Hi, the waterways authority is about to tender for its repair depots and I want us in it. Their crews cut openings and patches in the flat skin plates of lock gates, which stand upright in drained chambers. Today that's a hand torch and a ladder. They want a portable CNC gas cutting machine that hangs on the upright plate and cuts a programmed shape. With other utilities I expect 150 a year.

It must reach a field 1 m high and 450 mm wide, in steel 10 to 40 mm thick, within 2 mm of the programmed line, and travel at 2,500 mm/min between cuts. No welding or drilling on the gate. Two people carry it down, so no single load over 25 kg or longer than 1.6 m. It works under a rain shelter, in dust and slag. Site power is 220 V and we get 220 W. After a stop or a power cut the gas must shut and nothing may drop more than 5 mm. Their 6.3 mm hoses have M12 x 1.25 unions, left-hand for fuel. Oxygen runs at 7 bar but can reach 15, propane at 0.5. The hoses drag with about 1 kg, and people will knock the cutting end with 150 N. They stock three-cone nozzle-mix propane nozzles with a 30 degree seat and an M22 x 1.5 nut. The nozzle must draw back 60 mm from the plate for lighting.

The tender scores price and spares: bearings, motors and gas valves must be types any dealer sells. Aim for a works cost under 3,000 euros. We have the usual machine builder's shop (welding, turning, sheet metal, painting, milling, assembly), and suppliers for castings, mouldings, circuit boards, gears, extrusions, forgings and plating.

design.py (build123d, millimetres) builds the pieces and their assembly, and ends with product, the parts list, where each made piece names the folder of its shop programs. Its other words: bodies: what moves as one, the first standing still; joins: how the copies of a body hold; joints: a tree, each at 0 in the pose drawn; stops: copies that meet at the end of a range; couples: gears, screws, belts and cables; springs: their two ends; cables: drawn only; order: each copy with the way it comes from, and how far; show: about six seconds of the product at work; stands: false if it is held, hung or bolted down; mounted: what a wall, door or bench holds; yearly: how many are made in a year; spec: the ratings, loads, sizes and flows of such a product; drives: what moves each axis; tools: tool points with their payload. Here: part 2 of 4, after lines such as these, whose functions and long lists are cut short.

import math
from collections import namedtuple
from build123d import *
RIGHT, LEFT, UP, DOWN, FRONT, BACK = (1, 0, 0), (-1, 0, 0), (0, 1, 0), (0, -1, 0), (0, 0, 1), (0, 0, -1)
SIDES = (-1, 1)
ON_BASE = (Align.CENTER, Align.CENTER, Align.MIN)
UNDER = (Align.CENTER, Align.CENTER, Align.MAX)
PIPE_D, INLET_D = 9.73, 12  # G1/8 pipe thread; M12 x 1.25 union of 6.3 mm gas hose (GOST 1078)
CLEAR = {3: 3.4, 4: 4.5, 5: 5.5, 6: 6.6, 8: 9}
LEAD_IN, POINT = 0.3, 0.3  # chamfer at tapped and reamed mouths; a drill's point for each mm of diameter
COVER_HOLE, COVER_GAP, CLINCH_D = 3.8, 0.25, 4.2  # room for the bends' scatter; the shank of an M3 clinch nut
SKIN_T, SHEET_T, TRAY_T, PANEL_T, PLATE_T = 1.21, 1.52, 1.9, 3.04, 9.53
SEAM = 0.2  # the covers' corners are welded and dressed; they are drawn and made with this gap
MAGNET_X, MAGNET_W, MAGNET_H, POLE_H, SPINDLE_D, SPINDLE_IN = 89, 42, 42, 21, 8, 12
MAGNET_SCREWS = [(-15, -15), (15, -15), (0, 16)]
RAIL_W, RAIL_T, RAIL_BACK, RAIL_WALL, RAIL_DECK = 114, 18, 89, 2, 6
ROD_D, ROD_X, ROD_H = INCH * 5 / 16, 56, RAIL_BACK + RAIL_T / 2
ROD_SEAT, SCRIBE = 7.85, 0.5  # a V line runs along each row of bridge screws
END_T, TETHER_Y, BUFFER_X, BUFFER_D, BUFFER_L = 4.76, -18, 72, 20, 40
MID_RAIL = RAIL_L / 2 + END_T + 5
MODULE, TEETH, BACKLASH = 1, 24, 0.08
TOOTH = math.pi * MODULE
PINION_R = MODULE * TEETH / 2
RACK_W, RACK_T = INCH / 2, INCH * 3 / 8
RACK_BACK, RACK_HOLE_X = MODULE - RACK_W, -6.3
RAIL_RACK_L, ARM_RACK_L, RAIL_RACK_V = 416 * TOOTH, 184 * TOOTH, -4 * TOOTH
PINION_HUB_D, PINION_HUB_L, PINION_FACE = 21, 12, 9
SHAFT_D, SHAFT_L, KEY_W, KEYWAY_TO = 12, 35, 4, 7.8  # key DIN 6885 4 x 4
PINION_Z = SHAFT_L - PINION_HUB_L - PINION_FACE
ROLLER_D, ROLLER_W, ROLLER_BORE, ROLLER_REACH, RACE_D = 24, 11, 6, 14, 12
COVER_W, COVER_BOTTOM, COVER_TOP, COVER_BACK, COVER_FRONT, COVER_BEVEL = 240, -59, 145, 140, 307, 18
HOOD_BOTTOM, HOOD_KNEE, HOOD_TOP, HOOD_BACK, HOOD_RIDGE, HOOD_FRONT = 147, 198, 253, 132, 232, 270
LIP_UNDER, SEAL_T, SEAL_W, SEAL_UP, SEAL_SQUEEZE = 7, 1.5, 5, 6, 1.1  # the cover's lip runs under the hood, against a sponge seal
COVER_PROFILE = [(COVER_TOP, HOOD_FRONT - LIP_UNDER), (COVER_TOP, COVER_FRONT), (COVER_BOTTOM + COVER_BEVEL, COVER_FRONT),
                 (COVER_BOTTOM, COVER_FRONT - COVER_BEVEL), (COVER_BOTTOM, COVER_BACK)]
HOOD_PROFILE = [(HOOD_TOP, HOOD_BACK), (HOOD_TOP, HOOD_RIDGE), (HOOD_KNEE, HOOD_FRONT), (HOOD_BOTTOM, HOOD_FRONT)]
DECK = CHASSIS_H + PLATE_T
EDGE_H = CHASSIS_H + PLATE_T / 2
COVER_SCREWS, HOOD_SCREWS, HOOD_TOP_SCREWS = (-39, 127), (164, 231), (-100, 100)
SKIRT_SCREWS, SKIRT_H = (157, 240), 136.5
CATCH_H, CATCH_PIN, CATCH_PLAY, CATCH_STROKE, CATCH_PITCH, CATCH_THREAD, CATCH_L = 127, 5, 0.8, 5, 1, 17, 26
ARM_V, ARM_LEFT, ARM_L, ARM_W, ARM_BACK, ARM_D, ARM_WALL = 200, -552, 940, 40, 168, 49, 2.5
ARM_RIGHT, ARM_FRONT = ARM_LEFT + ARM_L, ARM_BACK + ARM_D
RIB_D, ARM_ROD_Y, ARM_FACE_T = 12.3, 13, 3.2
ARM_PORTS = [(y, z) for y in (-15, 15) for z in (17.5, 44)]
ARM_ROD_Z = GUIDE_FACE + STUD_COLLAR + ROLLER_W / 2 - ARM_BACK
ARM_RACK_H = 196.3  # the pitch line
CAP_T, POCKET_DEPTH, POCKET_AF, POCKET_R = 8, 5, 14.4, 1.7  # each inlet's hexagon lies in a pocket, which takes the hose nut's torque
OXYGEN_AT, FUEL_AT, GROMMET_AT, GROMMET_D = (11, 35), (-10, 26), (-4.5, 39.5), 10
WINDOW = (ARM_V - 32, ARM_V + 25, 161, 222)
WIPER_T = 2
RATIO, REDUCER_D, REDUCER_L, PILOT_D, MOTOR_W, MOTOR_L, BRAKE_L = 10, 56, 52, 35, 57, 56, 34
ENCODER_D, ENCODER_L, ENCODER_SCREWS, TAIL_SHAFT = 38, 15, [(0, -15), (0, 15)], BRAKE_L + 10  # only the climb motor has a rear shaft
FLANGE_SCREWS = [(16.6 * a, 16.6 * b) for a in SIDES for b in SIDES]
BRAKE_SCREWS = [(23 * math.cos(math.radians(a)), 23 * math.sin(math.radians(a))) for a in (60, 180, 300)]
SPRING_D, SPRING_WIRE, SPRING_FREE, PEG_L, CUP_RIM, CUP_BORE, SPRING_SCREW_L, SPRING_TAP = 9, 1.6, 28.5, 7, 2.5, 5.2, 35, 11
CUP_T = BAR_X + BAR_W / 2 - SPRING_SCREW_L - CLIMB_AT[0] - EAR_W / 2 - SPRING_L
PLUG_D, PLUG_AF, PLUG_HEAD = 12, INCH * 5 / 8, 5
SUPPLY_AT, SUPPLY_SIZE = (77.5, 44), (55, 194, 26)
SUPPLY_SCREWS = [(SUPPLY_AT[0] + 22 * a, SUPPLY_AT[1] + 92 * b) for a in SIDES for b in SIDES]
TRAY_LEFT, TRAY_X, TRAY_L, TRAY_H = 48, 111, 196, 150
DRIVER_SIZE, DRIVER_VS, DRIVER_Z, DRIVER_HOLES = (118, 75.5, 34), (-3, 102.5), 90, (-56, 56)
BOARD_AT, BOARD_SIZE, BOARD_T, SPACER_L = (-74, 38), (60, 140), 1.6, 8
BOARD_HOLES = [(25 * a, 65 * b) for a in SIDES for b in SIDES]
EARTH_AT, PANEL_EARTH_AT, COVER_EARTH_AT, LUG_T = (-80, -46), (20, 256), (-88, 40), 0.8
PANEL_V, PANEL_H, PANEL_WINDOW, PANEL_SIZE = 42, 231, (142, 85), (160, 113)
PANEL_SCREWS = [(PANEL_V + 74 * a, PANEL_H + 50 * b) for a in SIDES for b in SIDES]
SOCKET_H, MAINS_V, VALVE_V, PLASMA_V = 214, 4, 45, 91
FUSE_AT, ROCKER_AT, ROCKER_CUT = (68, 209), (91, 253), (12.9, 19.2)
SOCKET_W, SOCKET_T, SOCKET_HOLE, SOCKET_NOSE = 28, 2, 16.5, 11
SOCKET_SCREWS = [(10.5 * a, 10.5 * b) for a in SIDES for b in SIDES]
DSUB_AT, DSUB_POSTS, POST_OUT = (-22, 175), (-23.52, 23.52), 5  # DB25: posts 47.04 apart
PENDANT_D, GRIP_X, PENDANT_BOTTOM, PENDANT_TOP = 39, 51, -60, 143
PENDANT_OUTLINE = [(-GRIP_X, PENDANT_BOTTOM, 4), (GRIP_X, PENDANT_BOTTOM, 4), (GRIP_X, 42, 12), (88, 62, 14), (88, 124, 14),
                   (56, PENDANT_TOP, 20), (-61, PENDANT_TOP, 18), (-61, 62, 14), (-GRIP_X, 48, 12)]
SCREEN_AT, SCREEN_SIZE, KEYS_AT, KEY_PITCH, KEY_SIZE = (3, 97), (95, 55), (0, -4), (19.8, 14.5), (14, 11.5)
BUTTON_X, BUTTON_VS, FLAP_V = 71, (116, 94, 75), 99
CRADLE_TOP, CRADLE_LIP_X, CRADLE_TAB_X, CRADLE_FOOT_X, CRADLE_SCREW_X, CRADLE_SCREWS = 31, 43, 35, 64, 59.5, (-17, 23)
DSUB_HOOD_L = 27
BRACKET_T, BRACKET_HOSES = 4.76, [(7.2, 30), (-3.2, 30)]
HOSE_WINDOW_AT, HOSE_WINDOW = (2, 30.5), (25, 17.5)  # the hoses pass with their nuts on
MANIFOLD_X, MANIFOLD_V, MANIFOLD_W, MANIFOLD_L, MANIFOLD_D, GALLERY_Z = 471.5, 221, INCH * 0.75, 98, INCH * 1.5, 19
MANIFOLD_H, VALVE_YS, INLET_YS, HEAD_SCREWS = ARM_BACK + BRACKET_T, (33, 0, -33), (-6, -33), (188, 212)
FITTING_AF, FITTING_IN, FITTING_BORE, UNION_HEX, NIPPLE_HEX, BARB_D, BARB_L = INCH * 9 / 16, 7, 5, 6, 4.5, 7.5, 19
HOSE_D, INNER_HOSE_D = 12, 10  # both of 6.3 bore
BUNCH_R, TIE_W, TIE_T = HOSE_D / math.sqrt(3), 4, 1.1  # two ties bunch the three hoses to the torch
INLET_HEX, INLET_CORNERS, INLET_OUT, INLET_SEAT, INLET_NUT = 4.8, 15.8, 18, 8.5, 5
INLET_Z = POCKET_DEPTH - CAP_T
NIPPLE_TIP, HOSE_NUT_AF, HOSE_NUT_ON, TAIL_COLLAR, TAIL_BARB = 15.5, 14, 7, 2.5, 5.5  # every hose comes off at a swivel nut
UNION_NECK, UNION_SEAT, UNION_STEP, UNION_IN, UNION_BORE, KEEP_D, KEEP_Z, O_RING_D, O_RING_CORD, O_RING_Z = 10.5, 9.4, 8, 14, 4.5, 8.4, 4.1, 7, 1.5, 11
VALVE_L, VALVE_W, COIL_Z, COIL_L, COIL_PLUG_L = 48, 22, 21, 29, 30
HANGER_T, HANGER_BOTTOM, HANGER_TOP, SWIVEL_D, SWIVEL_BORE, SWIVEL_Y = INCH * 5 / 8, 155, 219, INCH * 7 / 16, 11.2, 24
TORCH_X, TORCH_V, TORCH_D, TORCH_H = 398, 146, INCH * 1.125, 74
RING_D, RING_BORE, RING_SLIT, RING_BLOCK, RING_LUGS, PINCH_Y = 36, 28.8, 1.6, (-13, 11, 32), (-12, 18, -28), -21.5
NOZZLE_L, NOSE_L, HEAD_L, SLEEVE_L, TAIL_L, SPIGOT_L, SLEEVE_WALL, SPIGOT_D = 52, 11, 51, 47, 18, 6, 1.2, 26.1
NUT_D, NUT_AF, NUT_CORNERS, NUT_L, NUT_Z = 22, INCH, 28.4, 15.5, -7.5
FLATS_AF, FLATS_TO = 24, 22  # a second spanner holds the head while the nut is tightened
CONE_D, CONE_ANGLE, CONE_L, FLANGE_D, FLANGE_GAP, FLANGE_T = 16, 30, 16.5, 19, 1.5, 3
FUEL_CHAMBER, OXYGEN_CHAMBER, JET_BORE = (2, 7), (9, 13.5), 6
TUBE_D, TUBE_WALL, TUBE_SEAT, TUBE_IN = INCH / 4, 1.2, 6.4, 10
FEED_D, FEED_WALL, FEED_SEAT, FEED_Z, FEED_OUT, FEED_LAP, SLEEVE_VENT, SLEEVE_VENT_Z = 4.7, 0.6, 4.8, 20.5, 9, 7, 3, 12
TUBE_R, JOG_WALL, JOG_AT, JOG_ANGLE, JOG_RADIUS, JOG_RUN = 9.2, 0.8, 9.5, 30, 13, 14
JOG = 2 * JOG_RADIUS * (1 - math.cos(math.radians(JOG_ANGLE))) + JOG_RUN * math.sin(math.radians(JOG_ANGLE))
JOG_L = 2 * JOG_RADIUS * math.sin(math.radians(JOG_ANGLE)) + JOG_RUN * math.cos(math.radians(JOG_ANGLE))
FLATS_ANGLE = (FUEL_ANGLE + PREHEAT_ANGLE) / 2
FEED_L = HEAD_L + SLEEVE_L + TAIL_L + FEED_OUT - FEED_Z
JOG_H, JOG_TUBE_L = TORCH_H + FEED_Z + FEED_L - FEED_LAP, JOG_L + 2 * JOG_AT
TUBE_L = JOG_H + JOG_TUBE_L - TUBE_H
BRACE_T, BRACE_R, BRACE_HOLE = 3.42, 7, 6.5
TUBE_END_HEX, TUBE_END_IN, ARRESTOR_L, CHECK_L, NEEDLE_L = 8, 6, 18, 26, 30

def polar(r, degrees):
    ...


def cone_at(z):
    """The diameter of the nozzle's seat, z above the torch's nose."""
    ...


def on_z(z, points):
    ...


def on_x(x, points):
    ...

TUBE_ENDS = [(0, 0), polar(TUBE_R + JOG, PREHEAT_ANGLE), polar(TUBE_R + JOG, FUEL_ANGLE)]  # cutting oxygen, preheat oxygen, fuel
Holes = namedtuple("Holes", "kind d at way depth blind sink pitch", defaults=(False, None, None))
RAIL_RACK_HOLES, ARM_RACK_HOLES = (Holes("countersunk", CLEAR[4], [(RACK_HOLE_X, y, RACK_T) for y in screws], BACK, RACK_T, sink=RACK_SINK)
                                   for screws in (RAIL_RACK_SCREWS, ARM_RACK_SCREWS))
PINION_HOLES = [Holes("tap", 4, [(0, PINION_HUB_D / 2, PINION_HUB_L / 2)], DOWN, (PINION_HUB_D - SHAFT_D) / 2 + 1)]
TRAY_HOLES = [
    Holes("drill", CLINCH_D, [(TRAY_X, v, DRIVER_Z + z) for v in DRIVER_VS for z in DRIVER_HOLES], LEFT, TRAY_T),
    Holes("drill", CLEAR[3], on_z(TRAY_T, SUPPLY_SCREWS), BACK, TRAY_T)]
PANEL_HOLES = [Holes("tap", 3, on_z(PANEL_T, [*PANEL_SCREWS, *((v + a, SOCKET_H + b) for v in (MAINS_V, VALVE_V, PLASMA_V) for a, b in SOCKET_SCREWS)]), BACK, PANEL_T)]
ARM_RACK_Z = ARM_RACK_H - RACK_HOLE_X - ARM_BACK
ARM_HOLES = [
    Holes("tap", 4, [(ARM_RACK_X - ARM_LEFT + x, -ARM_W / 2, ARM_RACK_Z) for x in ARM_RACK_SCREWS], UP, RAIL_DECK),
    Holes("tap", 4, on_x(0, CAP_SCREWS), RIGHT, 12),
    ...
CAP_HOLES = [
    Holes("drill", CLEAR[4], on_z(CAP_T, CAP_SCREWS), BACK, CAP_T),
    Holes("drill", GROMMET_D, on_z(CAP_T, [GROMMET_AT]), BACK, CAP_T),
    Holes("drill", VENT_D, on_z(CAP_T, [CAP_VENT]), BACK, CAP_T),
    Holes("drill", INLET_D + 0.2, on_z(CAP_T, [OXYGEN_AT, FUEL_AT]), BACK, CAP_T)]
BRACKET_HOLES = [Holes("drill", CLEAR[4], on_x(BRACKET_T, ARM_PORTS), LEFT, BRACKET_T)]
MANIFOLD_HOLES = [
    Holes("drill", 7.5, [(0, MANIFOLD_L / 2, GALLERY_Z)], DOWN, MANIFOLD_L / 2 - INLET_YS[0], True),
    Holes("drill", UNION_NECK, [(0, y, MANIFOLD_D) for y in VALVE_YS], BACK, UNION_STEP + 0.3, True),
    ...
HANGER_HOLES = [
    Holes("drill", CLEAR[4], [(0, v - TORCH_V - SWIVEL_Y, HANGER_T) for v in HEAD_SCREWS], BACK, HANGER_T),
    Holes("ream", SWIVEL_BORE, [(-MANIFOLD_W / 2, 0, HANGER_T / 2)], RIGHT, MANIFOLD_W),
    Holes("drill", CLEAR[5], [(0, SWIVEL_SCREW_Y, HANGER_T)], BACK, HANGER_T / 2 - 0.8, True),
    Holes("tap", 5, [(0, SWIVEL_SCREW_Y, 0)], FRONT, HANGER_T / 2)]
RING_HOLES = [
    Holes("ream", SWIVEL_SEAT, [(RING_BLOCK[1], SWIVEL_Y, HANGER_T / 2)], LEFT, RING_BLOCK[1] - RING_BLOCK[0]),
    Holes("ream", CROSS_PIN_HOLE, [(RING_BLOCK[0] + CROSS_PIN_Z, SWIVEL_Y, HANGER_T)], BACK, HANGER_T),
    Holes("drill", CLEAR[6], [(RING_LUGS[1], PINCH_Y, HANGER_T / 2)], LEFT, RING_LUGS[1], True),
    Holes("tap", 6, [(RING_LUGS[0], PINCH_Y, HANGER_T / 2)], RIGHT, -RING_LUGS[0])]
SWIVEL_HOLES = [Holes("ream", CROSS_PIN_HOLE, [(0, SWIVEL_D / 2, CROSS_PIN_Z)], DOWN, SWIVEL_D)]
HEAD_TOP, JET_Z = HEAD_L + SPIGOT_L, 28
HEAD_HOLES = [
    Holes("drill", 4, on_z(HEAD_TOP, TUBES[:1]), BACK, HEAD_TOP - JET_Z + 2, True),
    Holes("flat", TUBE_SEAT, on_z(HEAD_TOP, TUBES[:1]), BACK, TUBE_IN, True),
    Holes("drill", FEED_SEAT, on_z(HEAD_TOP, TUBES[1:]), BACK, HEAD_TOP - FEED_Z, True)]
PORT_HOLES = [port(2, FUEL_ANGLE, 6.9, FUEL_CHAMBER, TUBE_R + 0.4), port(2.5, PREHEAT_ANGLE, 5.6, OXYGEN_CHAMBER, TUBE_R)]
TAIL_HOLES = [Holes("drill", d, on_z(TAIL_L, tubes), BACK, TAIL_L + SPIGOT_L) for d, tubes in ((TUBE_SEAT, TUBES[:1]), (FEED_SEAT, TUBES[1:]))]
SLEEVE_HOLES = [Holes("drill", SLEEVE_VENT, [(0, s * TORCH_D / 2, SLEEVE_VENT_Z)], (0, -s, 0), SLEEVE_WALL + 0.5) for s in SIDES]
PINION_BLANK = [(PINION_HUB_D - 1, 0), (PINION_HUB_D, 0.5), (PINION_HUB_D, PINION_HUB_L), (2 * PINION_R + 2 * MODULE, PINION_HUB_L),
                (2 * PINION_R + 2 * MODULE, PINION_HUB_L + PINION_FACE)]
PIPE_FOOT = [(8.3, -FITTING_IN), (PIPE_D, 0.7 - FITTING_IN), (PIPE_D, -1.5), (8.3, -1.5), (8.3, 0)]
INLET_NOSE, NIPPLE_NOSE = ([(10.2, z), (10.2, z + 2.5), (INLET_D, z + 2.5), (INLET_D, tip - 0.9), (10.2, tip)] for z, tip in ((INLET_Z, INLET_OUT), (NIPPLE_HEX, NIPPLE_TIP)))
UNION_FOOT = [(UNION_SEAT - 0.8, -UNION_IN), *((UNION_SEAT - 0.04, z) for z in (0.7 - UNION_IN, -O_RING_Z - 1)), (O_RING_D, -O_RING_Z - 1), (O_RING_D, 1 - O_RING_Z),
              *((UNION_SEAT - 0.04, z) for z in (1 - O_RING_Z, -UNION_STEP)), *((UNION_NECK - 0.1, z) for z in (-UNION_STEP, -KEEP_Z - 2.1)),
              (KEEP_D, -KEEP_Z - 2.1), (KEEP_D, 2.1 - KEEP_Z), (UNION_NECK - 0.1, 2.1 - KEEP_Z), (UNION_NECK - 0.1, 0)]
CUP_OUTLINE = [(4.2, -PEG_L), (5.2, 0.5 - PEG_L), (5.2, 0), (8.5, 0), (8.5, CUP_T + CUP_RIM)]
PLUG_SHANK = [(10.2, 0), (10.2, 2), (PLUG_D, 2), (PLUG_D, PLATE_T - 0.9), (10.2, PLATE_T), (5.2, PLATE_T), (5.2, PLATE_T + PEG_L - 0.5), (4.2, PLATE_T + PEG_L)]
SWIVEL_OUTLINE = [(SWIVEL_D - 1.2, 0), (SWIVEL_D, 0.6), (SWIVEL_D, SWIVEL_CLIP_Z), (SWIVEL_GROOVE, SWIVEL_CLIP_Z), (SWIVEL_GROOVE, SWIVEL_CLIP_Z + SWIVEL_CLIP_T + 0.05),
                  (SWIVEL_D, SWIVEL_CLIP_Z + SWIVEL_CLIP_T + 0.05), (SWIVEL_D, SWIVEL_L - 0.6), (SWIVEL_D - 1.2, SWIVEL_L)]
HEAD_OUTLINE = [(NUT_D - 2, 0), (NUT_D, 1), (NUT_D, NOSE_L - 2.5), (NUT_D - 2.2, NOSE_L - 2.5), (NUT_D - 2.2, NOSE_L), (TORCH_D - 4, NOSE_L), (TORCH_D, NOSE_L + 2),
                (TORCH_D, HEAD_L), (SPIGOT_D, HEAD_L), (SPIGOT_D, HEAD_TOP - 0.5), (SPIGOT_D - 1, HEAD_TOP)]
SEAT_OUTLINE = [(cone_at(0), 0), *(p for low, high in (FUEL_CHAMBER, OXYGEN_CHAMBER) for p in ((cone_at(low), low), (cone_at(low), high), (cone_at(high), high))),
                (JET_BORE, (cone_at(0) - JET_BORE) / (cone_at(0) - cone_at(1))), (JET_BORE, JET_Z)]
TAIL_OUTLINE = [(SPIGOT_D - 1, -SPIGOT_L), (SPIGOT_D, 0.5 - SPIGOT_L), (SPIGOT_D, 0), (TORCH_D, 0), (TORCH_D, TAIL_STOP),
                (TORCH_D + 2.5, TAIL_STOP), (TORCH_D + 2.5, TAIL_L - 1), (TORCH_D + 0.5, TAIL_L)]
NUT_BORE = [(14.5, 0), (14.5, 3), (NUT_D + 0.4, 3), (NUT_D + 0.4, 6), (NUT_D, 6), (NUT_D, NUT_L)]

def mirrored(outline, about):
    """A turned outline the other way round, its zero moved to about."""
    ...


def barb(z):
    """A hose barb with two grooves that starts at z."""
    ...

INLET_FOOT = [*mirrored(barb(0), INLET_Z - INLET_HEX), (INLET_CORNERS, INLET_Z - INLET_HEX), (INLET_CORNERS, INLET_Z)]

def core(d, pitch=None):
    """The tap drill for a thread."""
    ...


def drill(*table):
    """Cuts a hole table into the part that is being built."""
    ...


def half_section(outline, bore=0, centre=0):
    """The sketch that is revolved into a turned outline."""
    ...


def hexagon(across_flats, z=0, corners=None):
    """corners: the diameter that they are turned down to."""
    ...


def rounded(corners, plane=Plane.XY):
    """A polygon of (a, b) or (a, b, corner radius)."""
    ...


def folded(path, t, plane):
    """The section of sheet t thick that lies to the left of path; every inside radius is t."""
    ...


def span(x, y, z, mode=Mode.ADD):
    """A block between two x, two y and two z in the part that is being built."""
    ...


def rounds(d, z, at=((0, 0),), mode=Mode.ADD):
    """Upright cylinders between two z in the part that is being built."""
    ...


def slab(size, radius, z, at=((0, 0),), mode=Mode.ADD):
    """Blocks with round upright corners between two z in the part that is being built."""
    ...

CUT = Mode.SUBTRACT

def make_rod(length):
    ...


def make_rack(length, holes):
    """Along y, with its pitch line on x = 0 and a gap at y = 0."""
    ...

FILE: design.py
def make_spring_cup():
    """The seat of the climb drive's spring, on the tip of its screw."""
    with BuildPart() as cup:
        revolve(half_section(CUP_OUTLINE))
        rounds(CUP_BORE, (CUP_T, CUP_T + CUP_RIM), mode=CUT)
    return cup.part


def make_spring_plug():
    """The cross drive's spring goes in through the chassis, and this after it."""
    with BuildPart() as plug:
        extrude(hexagon(PLUG_AF), -PLUG_HEAD)
        revolve(half_section(PLUG_SHANK))
    return plug.part


def make_pinion():
    pressure = math.radians(20)
    base, root, tip = PINION_R * math.cos(pressure), PINION_R - 1.25 * MODULE, PINION_R + MODULE
    involute = lambda a: math.tan(a) - a
    half = lambda r: math.degrees((TOOTH / 2 - BACKLASH) / (2 * PINION_R) + involute(pressure) - involute(math.acos(base / r)))
    flank = [(r, half(r)) for r in (base, PINION_R, tip)]
    with BuildPart() as pinion:
        revolve(half_section(PINION_BLANK, SHAFT_D))
        with BuildSketch(Plane.XY.offset(PINION_HUB_L)):
            with BuildLine() as gap:
                for s in SIDES:
                    ThreePointArc(*(polar(r, 180 / TEETH + s * (180 / TEETH - a)) for r, a in flank))
                Polyline(polar(base, half(base)), polar(root, half(base) + 0.6), polar(root, 360 / TEETH - half(base) - 0.6), polar(base, 360 / TEETH - half(base)))
                Polyline(polar(tip, half(tip)), polar(tip + 1, 180 / TEETH), polar(tip, 360 / TEETH - half(tip)))
            with PolarLocations(0, TEETH):
                add(Face(gap.wire()))
        extrude(amount=PINION_FACE, dir=FRONT, mode=CUT)
        span((0, KEYWAY_TO), (-KEY_W / 2, KEY_W / 2), (0, PINION_HUB_L + PINION_FACE), CUT)
        drill(*PINION_HOLES)
    return pinion.part


def make_tray():
    bottom = SUPPLY_AT[1] - TRAY_L / 2
    with BuildPart() as tray:
        extrude(folded([(TRAY_LEFT, 0), (TRAY_X, 0), (TRAY_X, TRAY_H)], TRAY_T, Plane.XZ.offset(-bottom)), TRAY_L, dir=UP)
        chamfer(tray.edges().filter_by(Axis.X).group_by(Axis.Z)[-1].sort_by(Axis.Y)[0], 15)
        drill(*TRAY_HOLES)
    return tray.part


def make_interface_board():
    with BuildPart() as board:
        Box(*BOARD_SIZE, BOARD_T, align=ON_BASE)
        rounds(3.2, (0, BOARD_T), BOARD_HOLES, CUT)
    return board.part


def fold_box(profile, front, back):
    """Adds a cover to the part that is being built: profile (v, h) wraps round, and the two sides fold off its front run."""
    t, x, top = SKIN_T, COVER_W / 2, profile[front][1]
    points = [Vector(*p) for p in profile]
    ways = [(b - a).normalized() for a, b in zip(points, points[1:])]
    setback = [0, *(2 * t * math.tan(math.radians(a.get_angle(b)) / 2) for a, b in zip(ways, ways[1:])), 0]
    extrude(folded(profile, t, Plane.YZ), x - 2 * t, both=True)
    for corner, run, way in ((front, profile[:front], -1), (front + 1, profile[front + 2:], 1)):
        if run:  # beyond the corner reliefs the flanges run on to the sides
            start = points[corner] + ways[corner + min(way, 0)] * way * setback[corner]
            for s in SIDES:
                extrude(folded([(start.X, start.Y), *run[::way]][::way], t, Plane.YZ.offset(s * (x - 2 * t))), t - SEAM, dir=(s, 0, 0))
    high, low = profile[front][0] - setback[front], profile[front + 1][0] + setback[front + 1]
    extrude(folded([(x, back), (x, top), (-x, top), (-x, back)], t, Plane.XZ.offset(-low)), high - low, dir=UP)
    cheek = rounded([*(p for p in profile if p[1] > back), (profile[-1][0], back), (profile[0][0], back)], Plane.YZ)
    cheek = split(cheek, Plane.XY.offset(top - 2 * t), Keep.BOTTOM, mode=Mode.PRIVATE)
    for s in SIDES:
        extrude(Pos(s * x, 0, 0) * cheek, t, dir=(-s, 0, 0))


def make_cover():
    x, t = COVER_W / 2, SKIN_T
    with BuildPart() as cover:
        fold_box(COVER_PROFILE, 1, COVER_BACK)
        with BuildSketch(Plane.YZ.offset(-x)):
            with Locations((PANEL_V, PANEL_H)):
                RectangleRounded(*PANEL_WINDOW, 1.5)
            with Locations(*PANEL_SCREWS):
                Circle(COVER_HOLE / 2)
        extrude(amount=t, mode=CUT)
        with BuildSketch(Plane.XZ.offset(-COVER_BOTTOM)):
            with Locations(DSUB_AT):
                RectangleRounded(40.6, 10.6, 2)  # DB25 cut-out
            with Locations(*((DSUB_AT[0] + a, DSUB_AT[1]) for a in DSUB_POSTS)):
                Circle(1.6)
        extrude(amount=-t, mode=CUT)
        drill(*(Holes("drill", COVER_HOLE, [(s * x, v, EDGE_H) for v in COVER_SCREWS], (-s, 0, 0), t) for s in SIDES))
        rounds(COVER_HOLE, (COVER_FRONT - t, COVER_FRONT), [(s * CRADLE_SCREW_X, v) for s in SIDES for v in CRADLE_SCREWS], CUT)
    return cover.part


def make_hood():
    x, t = COVER_W / 2, SKIN_T
    low, high, back, front = WINDOW
    with BuildPart() as hood:
        fold_box(HOOD_PROFILE, 2, HOOD_BACK)
        notch, under = ARM_RACK_H - RACK_BACK + 2, ARM_V - ARM_W / 2 - 2
        window = [(low, back, 1), (low, notch, 1), (under, notch, 1), (under, front, 1), (high, front, 1), (high, back, 1)]
        extrude(rounded(window, Plane.YZ), x, both=True, mode=CUT)
        screws = [*((v, EDGE_H) for v in HOOD_SCREWS), *((v, SKIRT_H) for v in SKIRT_SCREWS)]
        drill(*(Holes("drill", COVER_HOLE, on_x(s * x, screws), (-s, 0, 0), t) for s in SIDES),
              Holes("drill", COVER_HOLE, [(a, HOOD_TOP, EDGE_H) for a in HOOD_TOP_SCREWS], DOWN, t))
    return hood.part


def make_wiper():
    """In (y, z) of the arm; it closes the hood's window all round the arm, its rods and its rack, but for a notch that passes the stop screws."""
    y, front, back, rim, rib = ARM_W / 2 + 0.2, ARM_D + 0.2, DECK + 1 - ARM_BACK, 13, ARM_ROD_Y + 1.2
    under, teeth, heel = -y - RACK_T - 0.5, ARM_RACK_H - ARM_BACK - 2 * MODULE, ARM_RACK_H - ARM_BACK - RACK_BACK + 0.5
    rear = [(y, RIB_D - 0.2), (rib, RIB_D - 0.2), (rib, -0.2), (4.7, -0.2), (4.7, -5.4)]
    with BuildPart() as wiper:
        extrude(rounded([(y + rim, back, 2), (y + rim, front + rim, 5), (under - 8, front + rim, 5), (under - 8, back, 2)]), WIPER_T, dir=FRONT)
        extrude(rounded([(-y, teeth), (under, teeth), (under, heel), (-y, heel), (-y, front), (y, front), *rear, *((-a, b) for a, b in rear[::-1])]), WIPER_T, dir=FRONT, mode=CUT)
        rounds(ROD_D + 0.4, (0, WIPER_T), [(s * ARM_ROD_Y, ARM_ROD_Z) for s in SIDES], CUT)
    return wiper.part


def make_panel():
    with BuildPart() as panel:
        slab(PANEL_SIZE, 3, (0, PANEL_T), [(PANEL_V, PANEL_H)])
        rounds(SOCKET_HOLE, (0, PANEL_T), [(v, SOCKET_H) for v in (MAINS_V, VALVE_V, PLASMA_V)], CUT)
        rounds(12.3, (0, PANEL_T), [FUSE_AT], CUT)
        slab(ROCKER_CUT, 0.2, (0, PANEL_T), [ROCKER_AT], CUT)
        drill(*PANEL_HOLES)
    return panel.part


def make_right_cradle():
    t, wall, top = SHEET_T, GRIP_X + 0.8, PENDANT_D + 0.8
    start = PENDANT_BOTTOM + t
    with BuildPart() as cradle:
        extrude(folded([(CRADLE_LIP_X, top), (wall, top), (wall, 0), (CRADLE_FOOT_X, 0)], t, Plane.XZ.offset(-start)), CRADLE_TOP - start, dir=UP)
        span((wall, CRADLE_FOOT_X), (start, COVER_BOTTOM + COVER_BEVEL + 3), (0, 2 * t + 1), CUT)
        extrude(folded([(wall, start + 1), (wall, PENDANT_BOTTOM), (CRADLE_TAB_X, PENDANT_BOTTOM)], t, Plane.XY.offset(7)), top - 12, dir=FRONT)
        rounds(CLEAR[3], (0, t), [(CRADLE_SCREW_X, v) for v in CRADLE_SCREWS], CUT)
    return cradle.part


def make_left_cradle():
    with BuildPart() as cradle:
        add(make_right_cradle())
        mirror(about=Plane.YZ, mode=Mode.REPLACE)
    return cradle.part


# The cross arm and its gas end

def arm_section():
    """In (y, z), z from the arm's back."""
    with BuildSketch() as section:
        with Locations((0, (ARM_D + RIB_D) / 2)):
            RectangleRounded(ARM_W, ARM_D - RIB_D, 1)
            with Locations((0, (ARM_WALL - ARM_FACE_T) / 2)):
                RectangleRounded(ARM_W - 2 * ARM_WALL, ARM_D - RIB_D - ARM_WALL - ARM_FACE_T, 1, mode=CUT)
        with Locations((0, RIB_D / 2 + 0.5)):
            RectangleRounded(2 * ARM_ROD_Y + 2, RIB_D + 1, 0.5)
        with Locations((RAIL_DECK / 2 - ARM_W / 2, ARM_RACK_Z + 2)):
            RectangleRounded(RAIL_DECK, 13, 1)  # takes the rack's screws
        for y, z in ARM_PORTS:
            with Locations((y + math.copysign(0.5, y), z + math.copysign(0.5, z - ARM_D / 2))):
                RectangleRounded(7.6, 7.6, 2.5)
        with Locations(*ARM_PORTS, (0, ARM_ROD_Z)):
            Circle(core(4) / 2, mode=CUT)
        with Locations(*((s * ARM_ROD_Y, ARM_ROD_Z) for s in SIDES)):
            Circle(ROD_SEAT / 2, mode=CUT)
    return section.sketch


def make_arm():
    with BuildPart() as arm:
        extrude(Plane.YZ * arm_section(), ARM_L, dir=RIGHT)
        drill(*ARM_HOLES)
    return arm.part


def make_arm_rod():
    return make_rod(ARM_L)


def make_arm_rack():
    return make_rack(ARM_RACK_L, ARM_RACK_HOLES)


def inlet_pockets():
    with BuildSketch(Plane.XY.offset(CAP_T)) as pockets:
        with Locations(OXYGEN_AT, FUEL_AT):
            RegularPolygon(POCKET_AF / 2, 6, major_radius=False, rotation=30)
        fillet(pockets.vertices(), POCKET_R)
    return pockets.sketch


def make_arm_cap():
    with BuildPart() as cap:
        slab((ARM_W, ARM_D), 1, (0, CAP_T), [(0, ARM_D / 2)])
        extrude(inlet_pockets(), POCKET_DEPTH, dir=BACK, mode=CUT)
        drill(*CAP_HOLES)
    return cap.part


def make_valve_bracket():
    reach = MANIFOLD_X - ARM_RIGHT
    with BuildPart() as bracket:
        extrude(folded([(0, ARM_D), (0, 0), (reach + MANIFOLD_W / 2, 0)], BRACKET_T, Plane.XZ), ARM_W / 2, both=True)
        rounds(CLEAR[4], (0, BRACKET_T), [(reach, v - ARM_V) for v in HEAD_SCREWS], CUT)
        with BuildSketch(Plane.YZ):
            with Locations(HOSE_WINDOW_AT):
                SlotOverall(*HOSE_WINDOW)
        extrude(amount=BRACKET_T, mode=CUT)
        drill(*BRACKET_HOLES)
    return bracket.part


def ball_seat(z):
    """Cuts the seat for a hose's ball nipple into the part that is being built."""
    with Locations((0, 0, z)):
        Cone(FITTING_BORE / 2, INLET_SEAT / 2, (INLET_SEAT - FITTING_BORE) / 2, align=UNDER, mode=CUT)


def make_gas_inlet():
    """A bulkhead union; it goes through the cap from inside, with its hose crimped on."""
    with BuildPart() as inlet:
        extrude(hexagon(FITTING_AF, INLET_Z, INLET_CORNERS), -INLET_HEX)
        revolve(half_section(INLET_FOOT[:-2]))
        revolve(half_section(INLET_NOSE))
        rounds(FITTING_BORE, (INLET_FOOT[0][1], INLET_OUT), mode=CUT)
        ball_seat(INLET_OUT)
    return inlet.part


def make_oxygen_inlet():  # M12 x 1.25, right-hand
    return make_gas_inlet()


def make_fuel_inlet():  # M12 x 1.25, left-hand
    return make_gas_inlet()


def make_manifold():
    with BuildPart() as manifold:
        Box(MANIFOLD_W, MANIFOLD_L, MANIFOLD_D, align=ON_BASE)
        drill(*MANIFOLD_HOLES)
    return manifold.part


def make_fitting(hex_length, nose):
    """A hexagon with a G1/8 stub below it, and another end above."""
    with BuildPart() as fitting:
        extrude(hexagon(FITTING_AF), hex_length)
        revolve(half_section(PIPE_FOOT))
        if nose:
            revolve(half_section(nose))
            ball_seat(nose[-1][1])
        rounds(FITTING_BORE, (-FITTING_IN, nose[-1][1] if nose else hex_length), mode=CUT)
    return fitting.part


def make_union():
    with BuildPart() as union:
        extrude(hexagon(FITTING_AF), UNION_HEX)
        revolve(half_section(UNION_FOOT))
        revolve(half_section(mirrored(PIPE_FOOT, UNION_HEX)))
        rounds(UNION_BORE, (-UNION_IN, UNION_HEX + FITTING_IN), mode=CUT)
    return union.part


def make_hose_nipple():  # M12 x 1.25, right-hand
    return make_fitting(NIPPLE_HEX, NIPPLE_NOSE)


def make_fuel_nipple():  # M12 x 1.25, left-hand
    return make_fitting(NIPPLE_HEX, NIPPLE_NOSE)


def make_tube_end():
    with BuildPart() as end:
        add(make_fitting(TUBE_END_HEX, None))
        rounds(TUBE_SEAT, (TUBE_END_HEX - TUBE_END_IN, TUBE_END_HEX), mode=CUT)
    return end.part

def make_hanger():
    y = TORCH_V + SWIVEL_Y
    with BuildPart() as hanger:
        span((-MANIFOLD_W / 2, MANIFOLD_W / 2), (HANGER_BOTTOM - y, HANGER_TOP - y), (0, HANGER_T))
        span((-MANIFOLD_W, MANIFOLD_W), (HANGER_BOTTOM - y, 0), ((HANGER_T - RING_SLIT) / 2, (HANGER_T + RING_SLIT) / 2), CUT)
        drill(*HANGER_HOLES)
    return hanger.part


def make_swivel_rod():
    with BuildPart() as rod:
        revolve(half_section(SWIVEL_OUTLINE))
        drill(*SWIVEL_HOLES)
    return rod.part


def ring_outline():
    with BuildSketch() as outline:
        Circle(RING_D / 2)
        for left, right, far in (RING_BLOCK, RING_LUGS):
            with Locations(((left + right) / 2, far / 2)):
                RectangleRounded(right - left, abs(far), 1.5)
        fillet(outline.vertices().filter_by(lambda p: abs(math.hypot(p.X, p.Y) - RING_D / 2) < 0.01 and abs(p.Y) > 2), 5.5)
    return outline.sketch


def make_torch_ring():
    with BuildPart() as ring:
        extrude(ring_outline(), HANGER_T)
        rounds(RING_BORE, (0, HANGER_T), mode=CUT)
        span((-RING_SLIT / 2, RING_SLIT / 2), (RING_LUGS[2], 0), (0, HANGER_T), CUT)
        drill(*RING_HOLES)
    return ring.part


def make_torch_head():
    with BuildPart() as head:
        revolve(half_section(HEAD_OUTLINE))
        revolve(half_section(SEAT_OUTLINE), mode=CUT)
        with Locations(Rot(0, 0, FLATS_ANGLE)), GridLocations(FLATS_AF + 4, 0, 2, 1):
            Box(4, TORCH_D, FLATS_TO, align=ON_BASE, mode=CUT)
        drill(Holes("drill", JET_BORE, [(0, 0, 0)], FRONT, JET_Z, True), *HEAD_HOLES, *PORT_HOLES)
    return head.part


def make_torch_sleeve():
    with BuildPart() as sleeve:
        revolve(half_section([(TORCH_D, 0), (TORCH_D, SLEEVE_L)], TORCH_D - 2 * SLEEVE_WALL))
        drill(*SLEEVE_HOLES)  # the sleeve breathes while it is brazed, and can hold no gas
    return sleeve.part


def make_torch_tail():
    with BuildPart() as tail:
        revolve(half_section(TAIL_OUTLINE))
        drill(*TAIL_HOLES)
    return tail.part


def make_jet_tube():
    with BuildPart() as tube:
        revolve(half_section([(TUBE_D, 0), (TUBE_D, TUBE_L)], TUBE_D - 2 * TUBE_WALL))
    return tube.part


def make_feed_tube():
    with BuildPart() as tube:
        revolve(half_section([(FEED_D, 0), (FEED_D, FEED_L)], FEED_D - 2 * FEED_WALL))
    return tube.part


def make_preheat_tube():
    setback = JOG_RADIUS * math.tan(math.radians(JOG_ANGLE / 2))
    with BuildPart() as tube:
        with BuildLine(Plane.XZ):
            FilletPolyline((0, 0), (0, JOG_AT + setback), (JOG, JOG_AT + JOG_L - setback), (JOG, JOG_TUBE_L), radius=JOG_RADIUS)
        with BuildSketch():
            Circle(TUBE_D / 2)
            Circle(TUBE_D / 2 - JOG_WALL, mode=CUT)
        sweep()
    return tube.part


def make_tube_brace():
    with BuildPart() as brace:
        with BuildSketch():
            Polygon(*TUBE_ENDS, align=None)
            offset(amount=BRACE_R)
        extrude(amount=BRACE_T, dir=FRONT)
        rounds(BRACE_HOLE, (0, BRACE_T), TUBE_ENDS, CUT)
    return brace.part


def make_nozzle_nut():
    with BuildPart() as nut:
        extrude(hexagon(NUT_AF, corners=NUT_CORNERS), NUT_L)
        revolve(half_section(NUT_BORE), mode=CUT)
    return nut.part


# Bought parts

def make_screw(d, length, head="socket"):
    """ISO 4762 socket, ISO 7045 pan, ISO 7380 button, ISO 4017 hexagon or ISO 4026 set screw."""
    across, high = {"socket": {3: (5.5, 3), 4: (7, 4), 5: (8.5, 5), 6: (10, 6)}, "pan": {3: (5.6, 2.4), 4: (8, 3.1), 5: (9.5, 3.7)},
                    "button": {4: (7.6, 2.2), 6: (10.5, 3.3)}, "hexagon": {6: (10, 4)}, "set": {4: (4, 0), 5: (5, 0)}}[head][d]
    with BuildPart() as screw:
        revolve(half_section([(0.78 * d, -length), (d, 0.11 * d - length), (d, 0)]))
        if head == "hexagon":
            extrude(hexagon(across), high)
        elif head != "set":
            rounds(across, (0, high))
            fillet(screw.edges().sort_by(Axis.Z)[-1], high * (0.1 if head == "socket" else 0.65))
        if head == "pan":
            for a, b in ((0.45, 0.1), (0.1, 0.45)):
                span((-a * d, a * d), (-b * d, b * d), (high / 2, high), CUT)
        elif head != "hexagon":
            extrude(hexagon({3: 2.5, 4: 3, 5: 4, 6: 5}[d] if head == "socket" else d / 2, high), -0.4 * d, mode=CUT)
    return screw.part


def make_countersunk_screw():  # ISO 10642 M4 x 16
    with BuildPart() as screw:
        revolve(half_section([(3.2, -16), (4, -15.6), (4, -2.48), (8.96, 0)]))
        extrude(hexagon(2.5), -1.5, mode=CUT)
    return screw.part


def make_nut(d, across_flats, high):
    with BuildPart() as nut:
        extrude(hexagon(across_flats), high)
        rounds(d, (0, high), mode=CUT)
    return nut.part


def make_lock_nut(d):  # ISO 7040
    across_flats, hexagon_high, high = {5: (8, 4.7, 6.2), 6: (10, 5.2, 7), 8: (13, 6.8, 9.2)}[d]
    with BuildPart() as nut:
        add(make_nut(d, across_flats, hexagon_high))
        revolve(half_section([(0.94 * across_flats, hexagon_high), (0.8 * across_flats, high)], d))
    return nut.part


def make_buffer():
    with BuildPart() as buffer:
        rounds(BUFFER_D, (0, BUFFER_L))
        rounds(6, (0, 6), mode=CUT)
    return buffer.part


def make_turned(outline, bore=0):
    """A plain round part: a washer, dowel, cap or button."""
    with BuildPart() as part:
        revolve(half_section(outline, bore))
    return part.part


def make_dowel(d, length):
    return make_turned([(0.8 * d, 0), (d, 0.1 * d), (d, length - 0.1 * d), (0.8 * d, length)])


def make_clip(groove, outside, t):  # DIN 6799
    with BuildPart() as clip:
        revolve(half_section([(outside, 0), (outside, t)], groove))
        span((0, outside), (-0.4 * groove, 0.4 * groove), (0, t), CUT)
    return clip.part


def make_catch():
    with BuildPart() as catch:
        revolve(half_section([(10, 0), (10, CATCH_THREAD), (9, CATCH_THREAD), (9, CATCH_L)]))
        extrude(hexagon(12, CATCH_THREAD), 5)
        revolve(half_section([(CATCH_PIN + 0.05, 0), (CATCH_PIN + 0.05, 3), (7.1, 3), (7.1, 5 + CATCH_STROKE), (CATCH_PIN + 0.05, 5 + CATCH_STROKE), (CATCH_PIN + 0.05, CATCH_L)]), mode=CUT)
    return catch.part


def make_catch_pin():
    return make_turned([(CATCH_PIN - 1, -CATCH_STROKE), (CATCH_PIN, 0.5 - CATCH_STROKE), (CATCH_PIN, 3), (7, 3), (7, 5), (CATCH_PIN, 5), (CATCH_PIN, CATCH_L),
                        (12, CATCH_L), (12, CATCH_L + 6), (21, CATCH_L + 10), (21, CATCH_L + 13), (16, CATCH_L + 15)])


def make_hood_seal():
    """Its leg sticks inside the hood; its bead fills the seam, and is drawn into the cover's edge by its squeeze."""
    x, t, low = COVER_W / 2, SKIN_T, COVER_TOP - SEAL_SQUEEZE
    edge = lambda inset: [(x - inset, DECK + 0.3), (x - inset, HOOD_FRONT - inset), (inset - x, HOOD_FRONT - inset), (inset - x, DECK + 0.3)]
    with BuildPart() as seal:
        extrude(folded(edge(0), t, Plane.XZ.offset(-low)), HOOD_BOTTOM - low, dir=UP)
        for width, top in ((SEAL_W - t, HOOD_BOTTOM), (SEAL_T, HOOD_BOTTOM + SEAL_UP)):
            outer = [(*p, t) if 0 < k < 3 else p for k, p in enumerate(edge(t))]
            extrude(rounded(outer + edge(t + width)[::-1], Plane.XZ.offset(-low)), top - low, dir=UP)
    return seal.part


def make_wing_nut():
    wing = [(4, 1.5), (11.4, 7.2), (15, 13.8), (10.2, 15.6), (4, 7.8)]
    with BuildPart() as nut:
        Cone(6, 4.8, 7.8, align=ON_BASE)
        for s in SIDES:
            extrude(rounded([(s * p[0], *p[1:]) for p in wing], Plane.XZ), 1.2, both=True)
        rounds(6, (0, 8), mode=CUT)
    return nut.part


def make_eye_bolt():  # DIN 580 M8
    with BuildPart() as bolt:
        revolve(half_section([(8, -13), (8, 0), (20, 0), (20, 3), (14, 7)]))
        with Locations(Plane.XZ.shift_origin((0, 0, 19))):
            Torus(14, 4)
    return bolt.part


def make_magnet_poles():
    with BuildPart() as poles:
        slab((MAGNET_W - 1, MAGNET_W - 1), 2, (0, POLE_H))
        span((-MAGNET_W, MAGNET_W), (-5, 5), (0, 2), CUT)
    return poles.part


def make_magnet_cap():
    with BuildPart() as cap:
        slab((MAGNET_W + 1, MAGNET_W + 1), 3, (POLE_H, MAGNET_H))
        rounds(SPINDLE_D + 0.06, (MAGNET_H - SPINDLE_IN, MAGNET_H), mode=CUT)
        rounds(SPINDLE_D + 4.2, (MAGNET_H - SPINDLE_IN, MAGNET_H - SPINDLE_IN + 3.05), mode=CUT)
        rounds(4, (MAGNET_H - 10, MAGNET_H), MAGNET_SCREWS, CUT)
    return cap.part


def knob_bead():
    """The bead in a magnet's knob that snaps into its spindle's groove."""
    with BuildPart() as bead:
        revolve(half_section([(SPINDLE_D + 0.5, 4), (SPINDLE_D + 0.5, 5.5)], SPINDLE_D - 0.6))
    return bead.part


def make_magnet_spindle():
    with BuildPart() as spindle:
        rounds(SPINDLE_D, (MAGNET_H - SPINDLE_IN, MAGNET_H + 12))
        rounds(SPINDLE_D + 4, (MAGNET_H - SPINDLE_IN, MAGNET_H - SPINDLE_IN + 3))  # the head of the rotor
        add(Pos(0, 0, MAGNET_H + 4) * knob_bead(), mode=CUT)
        span((-4, 4), (3, 4), (MAGNET_H + 4, MAGNET_H + 12), CUT)
    return spindle.part


def make_magnet_knob():
    with BuildPart() as knob:
        revolve(half_section([(22, 0), (22, 3), (14, 7), (11, 10)]))
        with BuildSketch(Plane.XY.offset(3)):
            Ellipse(18, 5)
        extrude(amount=11)
        fillet(knob.faces().sort_by(Axis.Z)[-1].edges(), 1.2)
        with BuildSketch():
            Circle(SPINDLE_D / 2)
            with Locations((0, 4)):
                Rectangle(8, 2, mode=CUT)
        extrude(amount=8, mode=CUT)
        add(knob_bead())
    return knob.part


def make_race():
    with BuildPart() as race:
        revolve(half_section([(RACE_D, 0), (RACE_D, ROLLER_W)], ROLLER_BORE))
        chamfer(race.edges().filter_by(GeomType.CIRCLE).group_by(SortBy.RADIUS)[0], LEAD_IN)
    return race.part


def make_roller():
    with BuildPart() as roller:
        revolve(half_section([(ROLLER_D, 0.2), (ROLLER_D, ROLLER_W - 0.2)], RACE_D + 0.06))
        with Locations((0, 0, ROLLER_W / 2)):
            Torus(ROLLER_REACH, 4, mode=CUT)
    return roller.part


def make_reducer():
    with BuildPart() as case:
        rounds(REDUCER_D, (10 - REDUCER_L, 0))
        rounds(PILOT_D, (0, 3))
        slab((MOTOR_W, MOTOR_W), 5, (-REDUCER_L, 10 - REDUCER_L))
        revolve(half_section([(6.45, -REDUCER_L), (6.45, -40), (44.1, -40), (44.1, -13.9), (15.06, -13.9), (15.06, 3)]), mode=CUT)
        rounds(4, (-10, 0), FLANGE_SCREWS, CUT)
    return case.part


def make_reducer_output():
    with BuildPart() as output:
        revolve(half_section([(44, -39.9), (44, -14), (15, -14), (15, PINION_Z), (SHAFT_D - 0.02, PINION_Z), (SHAFT_D - 0.02, SHAFT_L - 0.5), (SHAFT_D - 1, SHAFT_L)]))
        rounds(6.45, (-40, -28), mode=CUT)
        span((SHAFT_D / 2 - 2.5, SHAFT_D), (-KEY_W / 2, KEY_W / 2), (PINION_Z + 2, PINION_Z + 18), CUT)
    return output.part


def make_key():
    with BuildPart() as key:
        span((SHAFT_D / 2 - 2.5, SHAFT_D / 2 + 1.5), (-KEY_W / 2, KEY_W / 2), (0, 16))
    return key.part


def make_stator(tail):
    with BuildPart() as stator:
        Box(MOTOR_W, MOTOR_W, MOTOR_L, align=UNDER)
        chamfer(stator.edges().filter_by(Axis.Z), 7)
        revolve(half_section([(6.41, -MOTOR_L), (6.41, -46.1), (32.4, -46.1), (32.4, -9.9), (6.41, -9.9), (6.41, 0)]), mode=CUT)
        if tail:
            rounds(3, (-MOTOR_L, 8 - MOTOR_L), BRAKE_SCREWS, CUT)
    return stator.part


def make_rotor(tail):
    """tail: how far the rear shaft stands out."""
    with BuildPart() as rotor:
        revolve(half_section([(6.35, -MOTOR_L - tail), (6.35, -46), (32, -46), (32, -10), (6.35, -10), (6.35, REDUCER_L - 29)]))
        if tail:
            span((2.6, 4), (-4, 4), (-MOTOR_L - tail, -MOTOR_L - 1), CUT)
    return rotor.part


def make_brake():
    with BuildPart() as brake:
        rounds(REDUCER_D, (0, BRAKE_L))
        revolve(half_section([(9, 0), (9, 2.9), (39, 2.9), (39, 9.1), (9, 9.1), (9, BRAKE_L)]), mode=CUT)
        rounds(3, (BRAKE_L - 7, BRAKE_L), ENCODER_SCREWS, CUT)
        drill(Holes("drill", CLEAR[3], on_z(BRAKE_L, BRAKE_SCREWS), BACK, BRAKE_L, sink=(6, 4)))
    return brake.part


def make_disc(d):
    """The turning part of the brake or the encoder, on the rear shaft's flat."""
    with BuildPart() as disc:
        revolve(half_section([(d, 3), (d, 9)], 6.37))
        span((2.61, 4), (-3, 3), (3, 9))
    return disc.part


def make_encoder():
    with BuildPart() as encoder:
        rounds(ENCODER_D, (0, ENCODER_L))
        revolve(half_section([(9, 0), (9, 2.9), (22, 2.9), (22, 9.1), (9, 9.1), (9, 12)]), mode=CUT)
        drill(Holes("drill", CLEAR[3], on_z(ENCODER_L, ENCODER_SCREWS), BACK, ENCODER_L, sink=(6, 4)))
    return encoder.part


def make_supply():
    w, length, high = SUPPLY_SIZE
    with BuildPart() as supply:
        Box(w, length, 2, align=ON_BASE)
        Box(w, length - 24, high, align=ON_BASE)
        span((-16, 16), (-length / 2 + 2, length / 2 - 2), (0, 14))  # terminal blocks at both ends
        rounds(3.5, (0, 2), [(x - SUPPLY_AT[0], v - SUPPLY_AT[1]) for x, v in SUPPLY_SCREWS], CUT)
    return supply.part


def make_driver():
    length, w, high = DRIVER_SIZE
    with BuildPart() as driver:
        Box(length, w, 2.5, align=ON_BASE)
        Box(length - 14, w, high, align=ON_BASE)
        span((-45, 45), (w / 2 - 9, w / 2), (14, 28), CUT)
        with Locations((0, 0, 3)), GridLocations(8, 0, 12, 1):
            Box(5, w, 7, align=ON_BASE, mode=CUT)
        rounds(3.5, (0, 2.5), [(x, 0) for x in DRIVER_HOLES], CUT)
    return driver.part


def make_terminals():
    with BuildPart() as block:
        span((-45, 45), (DRIVER_SIZE[1] / 2 - 9, DRIVER_SIZE[1] / 2), (14, 28))
    return block.part


def make_spacer(length):
    """An M3 hexagon spacer, male below and female above."""
    with BuildPart() as spacer:
        extrude(hexagon(5), length)
        rounds(3, (-6, 0))
        rounds(3, (0.5, length), mode=CUT)
    return spacer.part


def make_earth_lug():
    with BuildPart() as lug:
        rounds(8, (0, LUG_T))
        span((0, 9), (-2, 2), (0, LUG_T))
        span((7, 15), (-2, 2), (0, 4))
        rounds(4.3, (0, LUG_T), mode=CUT)
    return lug.part


def make_socket():
    """A size 16 square-flange round socket."""
    with BuildPart() as socket:
        slab((SOCKET_W, SOCKET_W), 3.5, (0, SOCKET_T))
        revolve(half_section([(16, -10), (16, 0), (18, 0), (18, SOCKET_T + SOCKET_NOSE)]))
        rounds(14, (SOCKET_T + 3, SOCKET_T + SOCKET_NOSE), mode=CUT)
        rounds(3.2, (0, SOCKET_T), SOCKET_SCREWS, CUT)
    return socket.part


def make_plug(body):
    """A round plug; its coupling nut starts at z = 0."""
    with BuildPart() as plug:
        revolve(half_section([(21, 0), (22, 0.5), (22, 11), *body]))
        rounds(18, (0, SOCKET_NOSE - 3), mode=CUT)
        with PolarLocations(11.6, 18):
            Cylinder(1, 11, align=ON_BASE, mode=CUT)
    return plug.part


def make_clamp_plug():
    with BuildPart() as plug:
        add(make_plug([(17, 12), (17, 24), (19, 24), (19, 28), (13, 30), (13, 38)]))
        slab((8, 21), 2, (31, 37))
    return plug.part


def make_rocker():
    with BuildPart() as rocker:
        Box(19, 12.7, 11, align=UNDER)
        span((-3.9, 3.9), (-2.4, 2.4), (-17.1, -11))
        Box(21, 15, 2, align=ON_BASE)
        extrude(rounded([(-8.3, 2), (8.3, 2), (8.3, 5.1), (-8.3, 3.1)], Plane.XZ), 5, both=True)
    return rocker.part


def make_dsub_socket():
    with BuildPart() as socket:
        slab((53, 12.5), 1, (-4, 0))
        slab((40, 10), 2, (-10, SKIN_T + POST_OUT))
        slab((38.2, 8.2), 1.5, (0, SKIN_T + POST_OUT), mode=CUT)
        rounds(3, (-4, 0), [(x, 0) for x in DSUB_POSTS], CUT)
    return socket.part


def make_dsub_plug():
    with BuildPart() as plug:
        slab((54, 15), 2, (0, DSUB_HOOD_L))
        slab((38.2, 8.2), 1.5, (-5.5, 0))
        extrude(rounded([(-18, DSUB_HOOD_L), (18, DSUB_HOOD_L), (13, DSUB_HOOD_L + 9, 3), (-13, DSUB_HOOD_L + 9, 3)], Plane.XZ), 6.5, both=True)
        revolve(half_section([(11, DSUB_HOOD_L + 9), (9, DSUB_HOOD_L + 21)]))
        rounds(3.2, (0, DSUB_HOOD_L), [(x, 0) for x in DSUB_POSTS], CUT)
    return plug.part


def make_pendant():
    d = PENDANT_D
    with BuildPart() as case:
        extrude(rounded(PENDANT_OUTLINE), d)
        fillet(case.faces().sort_by(Axis.Z)[-1].edges(), 3.5)
        fillet(case.faces().sort_by(Axis.Z)[0].edges(), 3.5)
        dish = [(-44, -54, 3), (44, -54, 3), (44, 54, 5), (57, 64, 5), (57, 136, 12), (-52, 136, 12), (-52, 64, 5), (-44, 54, 5)]
        extrude(rounded(dish, Plane.XY.offset(d)), -1, mode=CUT)
        slab(SCREEN_SIZE, 1.5, (d - 4, d), [SCREEN_AT], CUT)
        slab((48, 12), 2, (d - 1.5, d), [(SCREEN_AT[0], 47)], CUT)
        rounds(12, (d - 5, d), [(BUTTON_X, v) for v in BUTTON_VS], CUT)
        span((PENDANT_OUTLINE[6][0], PENDANT_OUTLINE[6][0] + 2), (FLAP_V - 16, FLAP_V + 16), (9, 23), CUT)
        with BuildSketch(Plane.XZ.offset(-PENDANT_BOTTOM)):
            with Locations((0, d / 2)):
                RectangleRounded(38.2, 8.2, 1.5)
            with Locations(*((x, d / 2) for x in DSUB_POSTS)):
                Circle(1.5)
        extrude(amount=-6, mode=CUT)
    return case.part


def make_pad(size, high, radius=1.5):
    """A key, a pane or a flap."""
    with BuildPart() as pad:
        slab(size, radius, (0, high))
        chamfer(pad.faces().sort_by(Axis.Z)[-1].edges(), 0.4)
    return pad.part


def make_cord_grip():
    with BuildPart() as grip:
        revolve(half_section([(12, -1.5), (12, 0), (GROMMET_D, 0), (GROMMET_D, CAP_T), (13, CAP_T), (13, CAP_T + 1.5), (10, CAP_T + 4)], 7))
    return grip.part


def make_hose_grommet():
    with BuildPart() as grommet:
        for more, z in ((0, (0, BRACKET_T)), (1, (-1.5, 0)), (2, (BRACKET_T, BRACKET_T + 1.5)), (-3, (-1.5, BRACKET_T + 1.5))):
            with BuildSketch(Plane.XY.offset(z[0])):
                SlotOverall(HOSE_WINDOW[0] + more, HOSE_WINDOW[1] + more)
            extrude(amount=z[1] - z[0], mode=CUT if more < 0 else Mode.ADD)
    return grommet.part


def make_o_ring():
    with BuildPart() as ring:
        Torus((O_RING_D + O_RING_CORD) / 2, O_RING_CORD / 2)
    return ring.part


def make_hose_tail():
    """A ball nipple to GOST 1078; z = 0 is the tip of the union that it seats in."""
    return make_turned([(INLET_SEAT - 2.5, -1.25), (INLET_SEAT, 0), (INLET_SEAT, 0.5), (10.2, 0.5), (10.2, TAIL_COLLAR), (BARB_D, TAIL_COLLAR), *barb(TAIL_BARB)], FITTING_BORE)


def make_hose_nut(notched=False):
    """The nut of a hose tail; the left-hand one is notched."""
    top = TAIL_COLLAR + 2
    with BuildPart() as nut:
        extrude(hexagon(HOSE_NUT_AF, -HOSE_NUT_ON), HOSE_NUT_ON + top)
        revolve(half_section([(INLET_D, -HOSE_NUT_ON), (INLET_D, 1.5), (10.5, 1.5), (10.5, TAIL_COLLAR), (BARB_D + 0.2, TAIL_COLLAR), (BARB_D + 0.2, top)]), mode=CUT)
        if notched:
            revolve(half_section([(18, -2), (18, -1)], HOSE_NUT_AF + 0.6), mode=CUT)
    return nut.part


def make_hose_tie():
    with BuildPart() as tie:
        for more, mode in ((TIE_T, Mode.ADD), (0, CUT)):
            with BuildSketch():
                RegularPolygon(BUNCH_R, 3)
                offset(amount=HOSE_D / 2 + more)
            extrude(amount=TIE_W / 2, both=True, mode=mode)
        span((-(BUNCH_R + HOSE_D) / 2 - 0.5, -(BUNCH_R + HOSE_D) / 2 - 4.5), (-3, 3), (-3, 3))
    return tie.part


def make_gallery_plug():
    with BuildPart() as plug:
        revolve(half_section([(PIPE_D, -FITTING_IN), (PIPE_D, 0), (14, 0), (14, 3)]))
        extrude(hexagon(5, 3), -6, mode=CUT)
    return plug.part


def make_ferrule(hose):
    with BuildPart() as ferrule:
        revolve(half_section([(hose, 0), (hose + 2, 1), (hose + 2, BARB_L)], BARB_D))
        rounds(hose + 0.4, (3, BARB_L), mode=CUT)
    return ferrule.part


def make_valve_body():
    with BuildPart() as valve:
        slab((VALVE_W, VALVE_W), 2, (0, VALVE_L))
        with Locations(Plane((-VALVE_W / 2, 0, COIL_Z), z_dir=LEFT)):
            Cylinder(4, COIL_L + 5, align=ON_BASE)
        rounds(FITTING_BORE, (0, VALVE_L), mode=CUT)
        for z in ((0, FITTING_IN + 2), (VALVE_L - FITTING_IN - 2, VALVE_L)):
            rounds(PIPE_D, z, mode=CUT)
    return valve.part


def make_coil():
    with BuildPart() as coil:
        slab((38, 30), 4, (0, COIL_L), [(5, 0)])
        rounds(8.1, (0, COIL_L), mode=CUT)
    return coil.part


def make_coil_plug():  # DIN 43650 A
    with BuildPart() as plug:
        slab((27, 27), 2.5, (0, COIL_PLUG_L))
        with Locations(Plane((-13, 0, 14), z_dir=LEFT)):
            Cylinder(9, 5, align=ON_BASE)
            Cylinder(7, 13, align=ON_BASE)
        rounds(6, (COIL_PLUG_L - 2.5, COIL_PLUG_L), mode=CUT)
    return plug.part


def make_nozzle():
    """Six jets of preheat oxygen draw fuel gas from the lower groove into six mixing bores."""
    seat, back, ring, throat = -FLANGE_GAP, -FLANGE_GAP - FLANGE_T, 3.9, FUEL_CHAMBER[1] - 1
    grooves = [p for (low, high), root in ((FUEL_CHAMBER, 10), (OXYGEN_CHAMBER, 6)) for p in ((cone_at(low), low), (root, low), (root, high), (cone_at(high), high))]
    with BuildPart() as nozzle:
        revolve(half_section([(5.5, -NOZZLE_L), (9, 10 - NOZZLE_L), (14, -20), (14, back), (FLANGE_D, back), (FLANGE_D, seat), (CONE_D, seat), *grooves, (cone_at(CONE_L), CONE_L)]))
        revolve(half_section([(1.4, -NOZZLE_L), (1.4, -28), (3, -20), (3, CONE_L)]), mode=CUT)
        for a in range(0, 360, 60):
            run = Vector(*polar(1.8 - ring, a), -NOZZLE_L - throat)
            drill(Holes("drill", 0.4, [(*polar(ring, a), OXYGEN_CHAMBER[0])], BACK, OXYGEN_CHAMBER[0] - throat),
                  Holes("drill", 1, [(*polar(5, a), throat - 1)], (*polar(-1, a), 0), 5 - ring),
                  Holes("drill", 1.2, [(*polar(ring, a), throat)], run.normalized(), run.length + 1))
    return nozzle.part


def make_inline(d, length):
    """An arrestor or check valve: a G1/8 swivel nut below, male above."""
    with BuildPart() as body:
        extrude(hexagon(14), 8)
        revolve(half_section([(d - 2, 8), (d, 9), (d, length - 1), (d - 2, length), (PIPE_D, length), (PIPE_D, length + FITTING_IN)]))
        rounds(FITTING_BORE, (0, length + FITTING_IN), mode=CUT)
        rounds(PIPE_D, (0, FITTING_IN + 2), mode=CUT)
    return body.part


def make_needle_valve():
    """It goes on by a G1/8 swivel nut, without turning."""
    with BuildPart() as valve:
        extrude(hexagon(13), 9)
        revolve(half_section([(12, 9), (12, NEEDLE_L - 6), (13, NEEDLE_L - 6), (13, NEEDLE_L), *barb(NEEDLE_L)]))
        with Locations(Plane((0, 0, NEEDLE_L / 2), z_dir=RIGHT)):
            Cylinder(5, 18, align=ON_BASE)
        with Locations(Plane((8, 0, NEEDLE_L / 2), z_dir=RIGHT)):
            Cylinder(2.53, 10, align=ON_BASE, mode=CUT)
        with Locations(Plane((12, 0, NEEDLE_L / 2), z_dir=RIGHT)):
            Cylinder(3.55, 2.1, mode=CUT)
        rounds(4, (0, NEEDLE_L + BARB_L), mode=CUT)
        rounds(PIPE_D, (0, FITTING_IN + 1), mode=CUT)
    return valve.part


def make_handwheel():
    with BuildPart() as wheel:
        rounds(27, (0, 12))
        fillet(wheel.edges().filter_by(GeomType.CIRCLE), 2)
        with PolarLocations(17.5, 6):
            Cylinder(5.5, 12, align=ON_BASE, mode=CUT)
        rounds(5, (-12, 14))
        rounds(7, (-9, -7))  # the bonnet keeps this collar in
    return wheel.part


# Places

WALL = Location((0, 0, MID_RAIL), (90, 0, 0))


def at(x, v, h, z=FRONT, toward=None):
    """A place on the machine, with the piece's z along z and its x toward."""
    return WALL * Plane((x, v, h), toward or (UP if z in (LEFT, RIGHT) else RIGHT), z).location


def spot(x, v, h):
    return [x, -h, v + MID_RAIL]


def way(x, v, h):
    return [x, -h, v]


def along(place, x, y, z):
    """Where a point of a placed piece lies."""
    return list((place * Pos(x, y, z)).position)
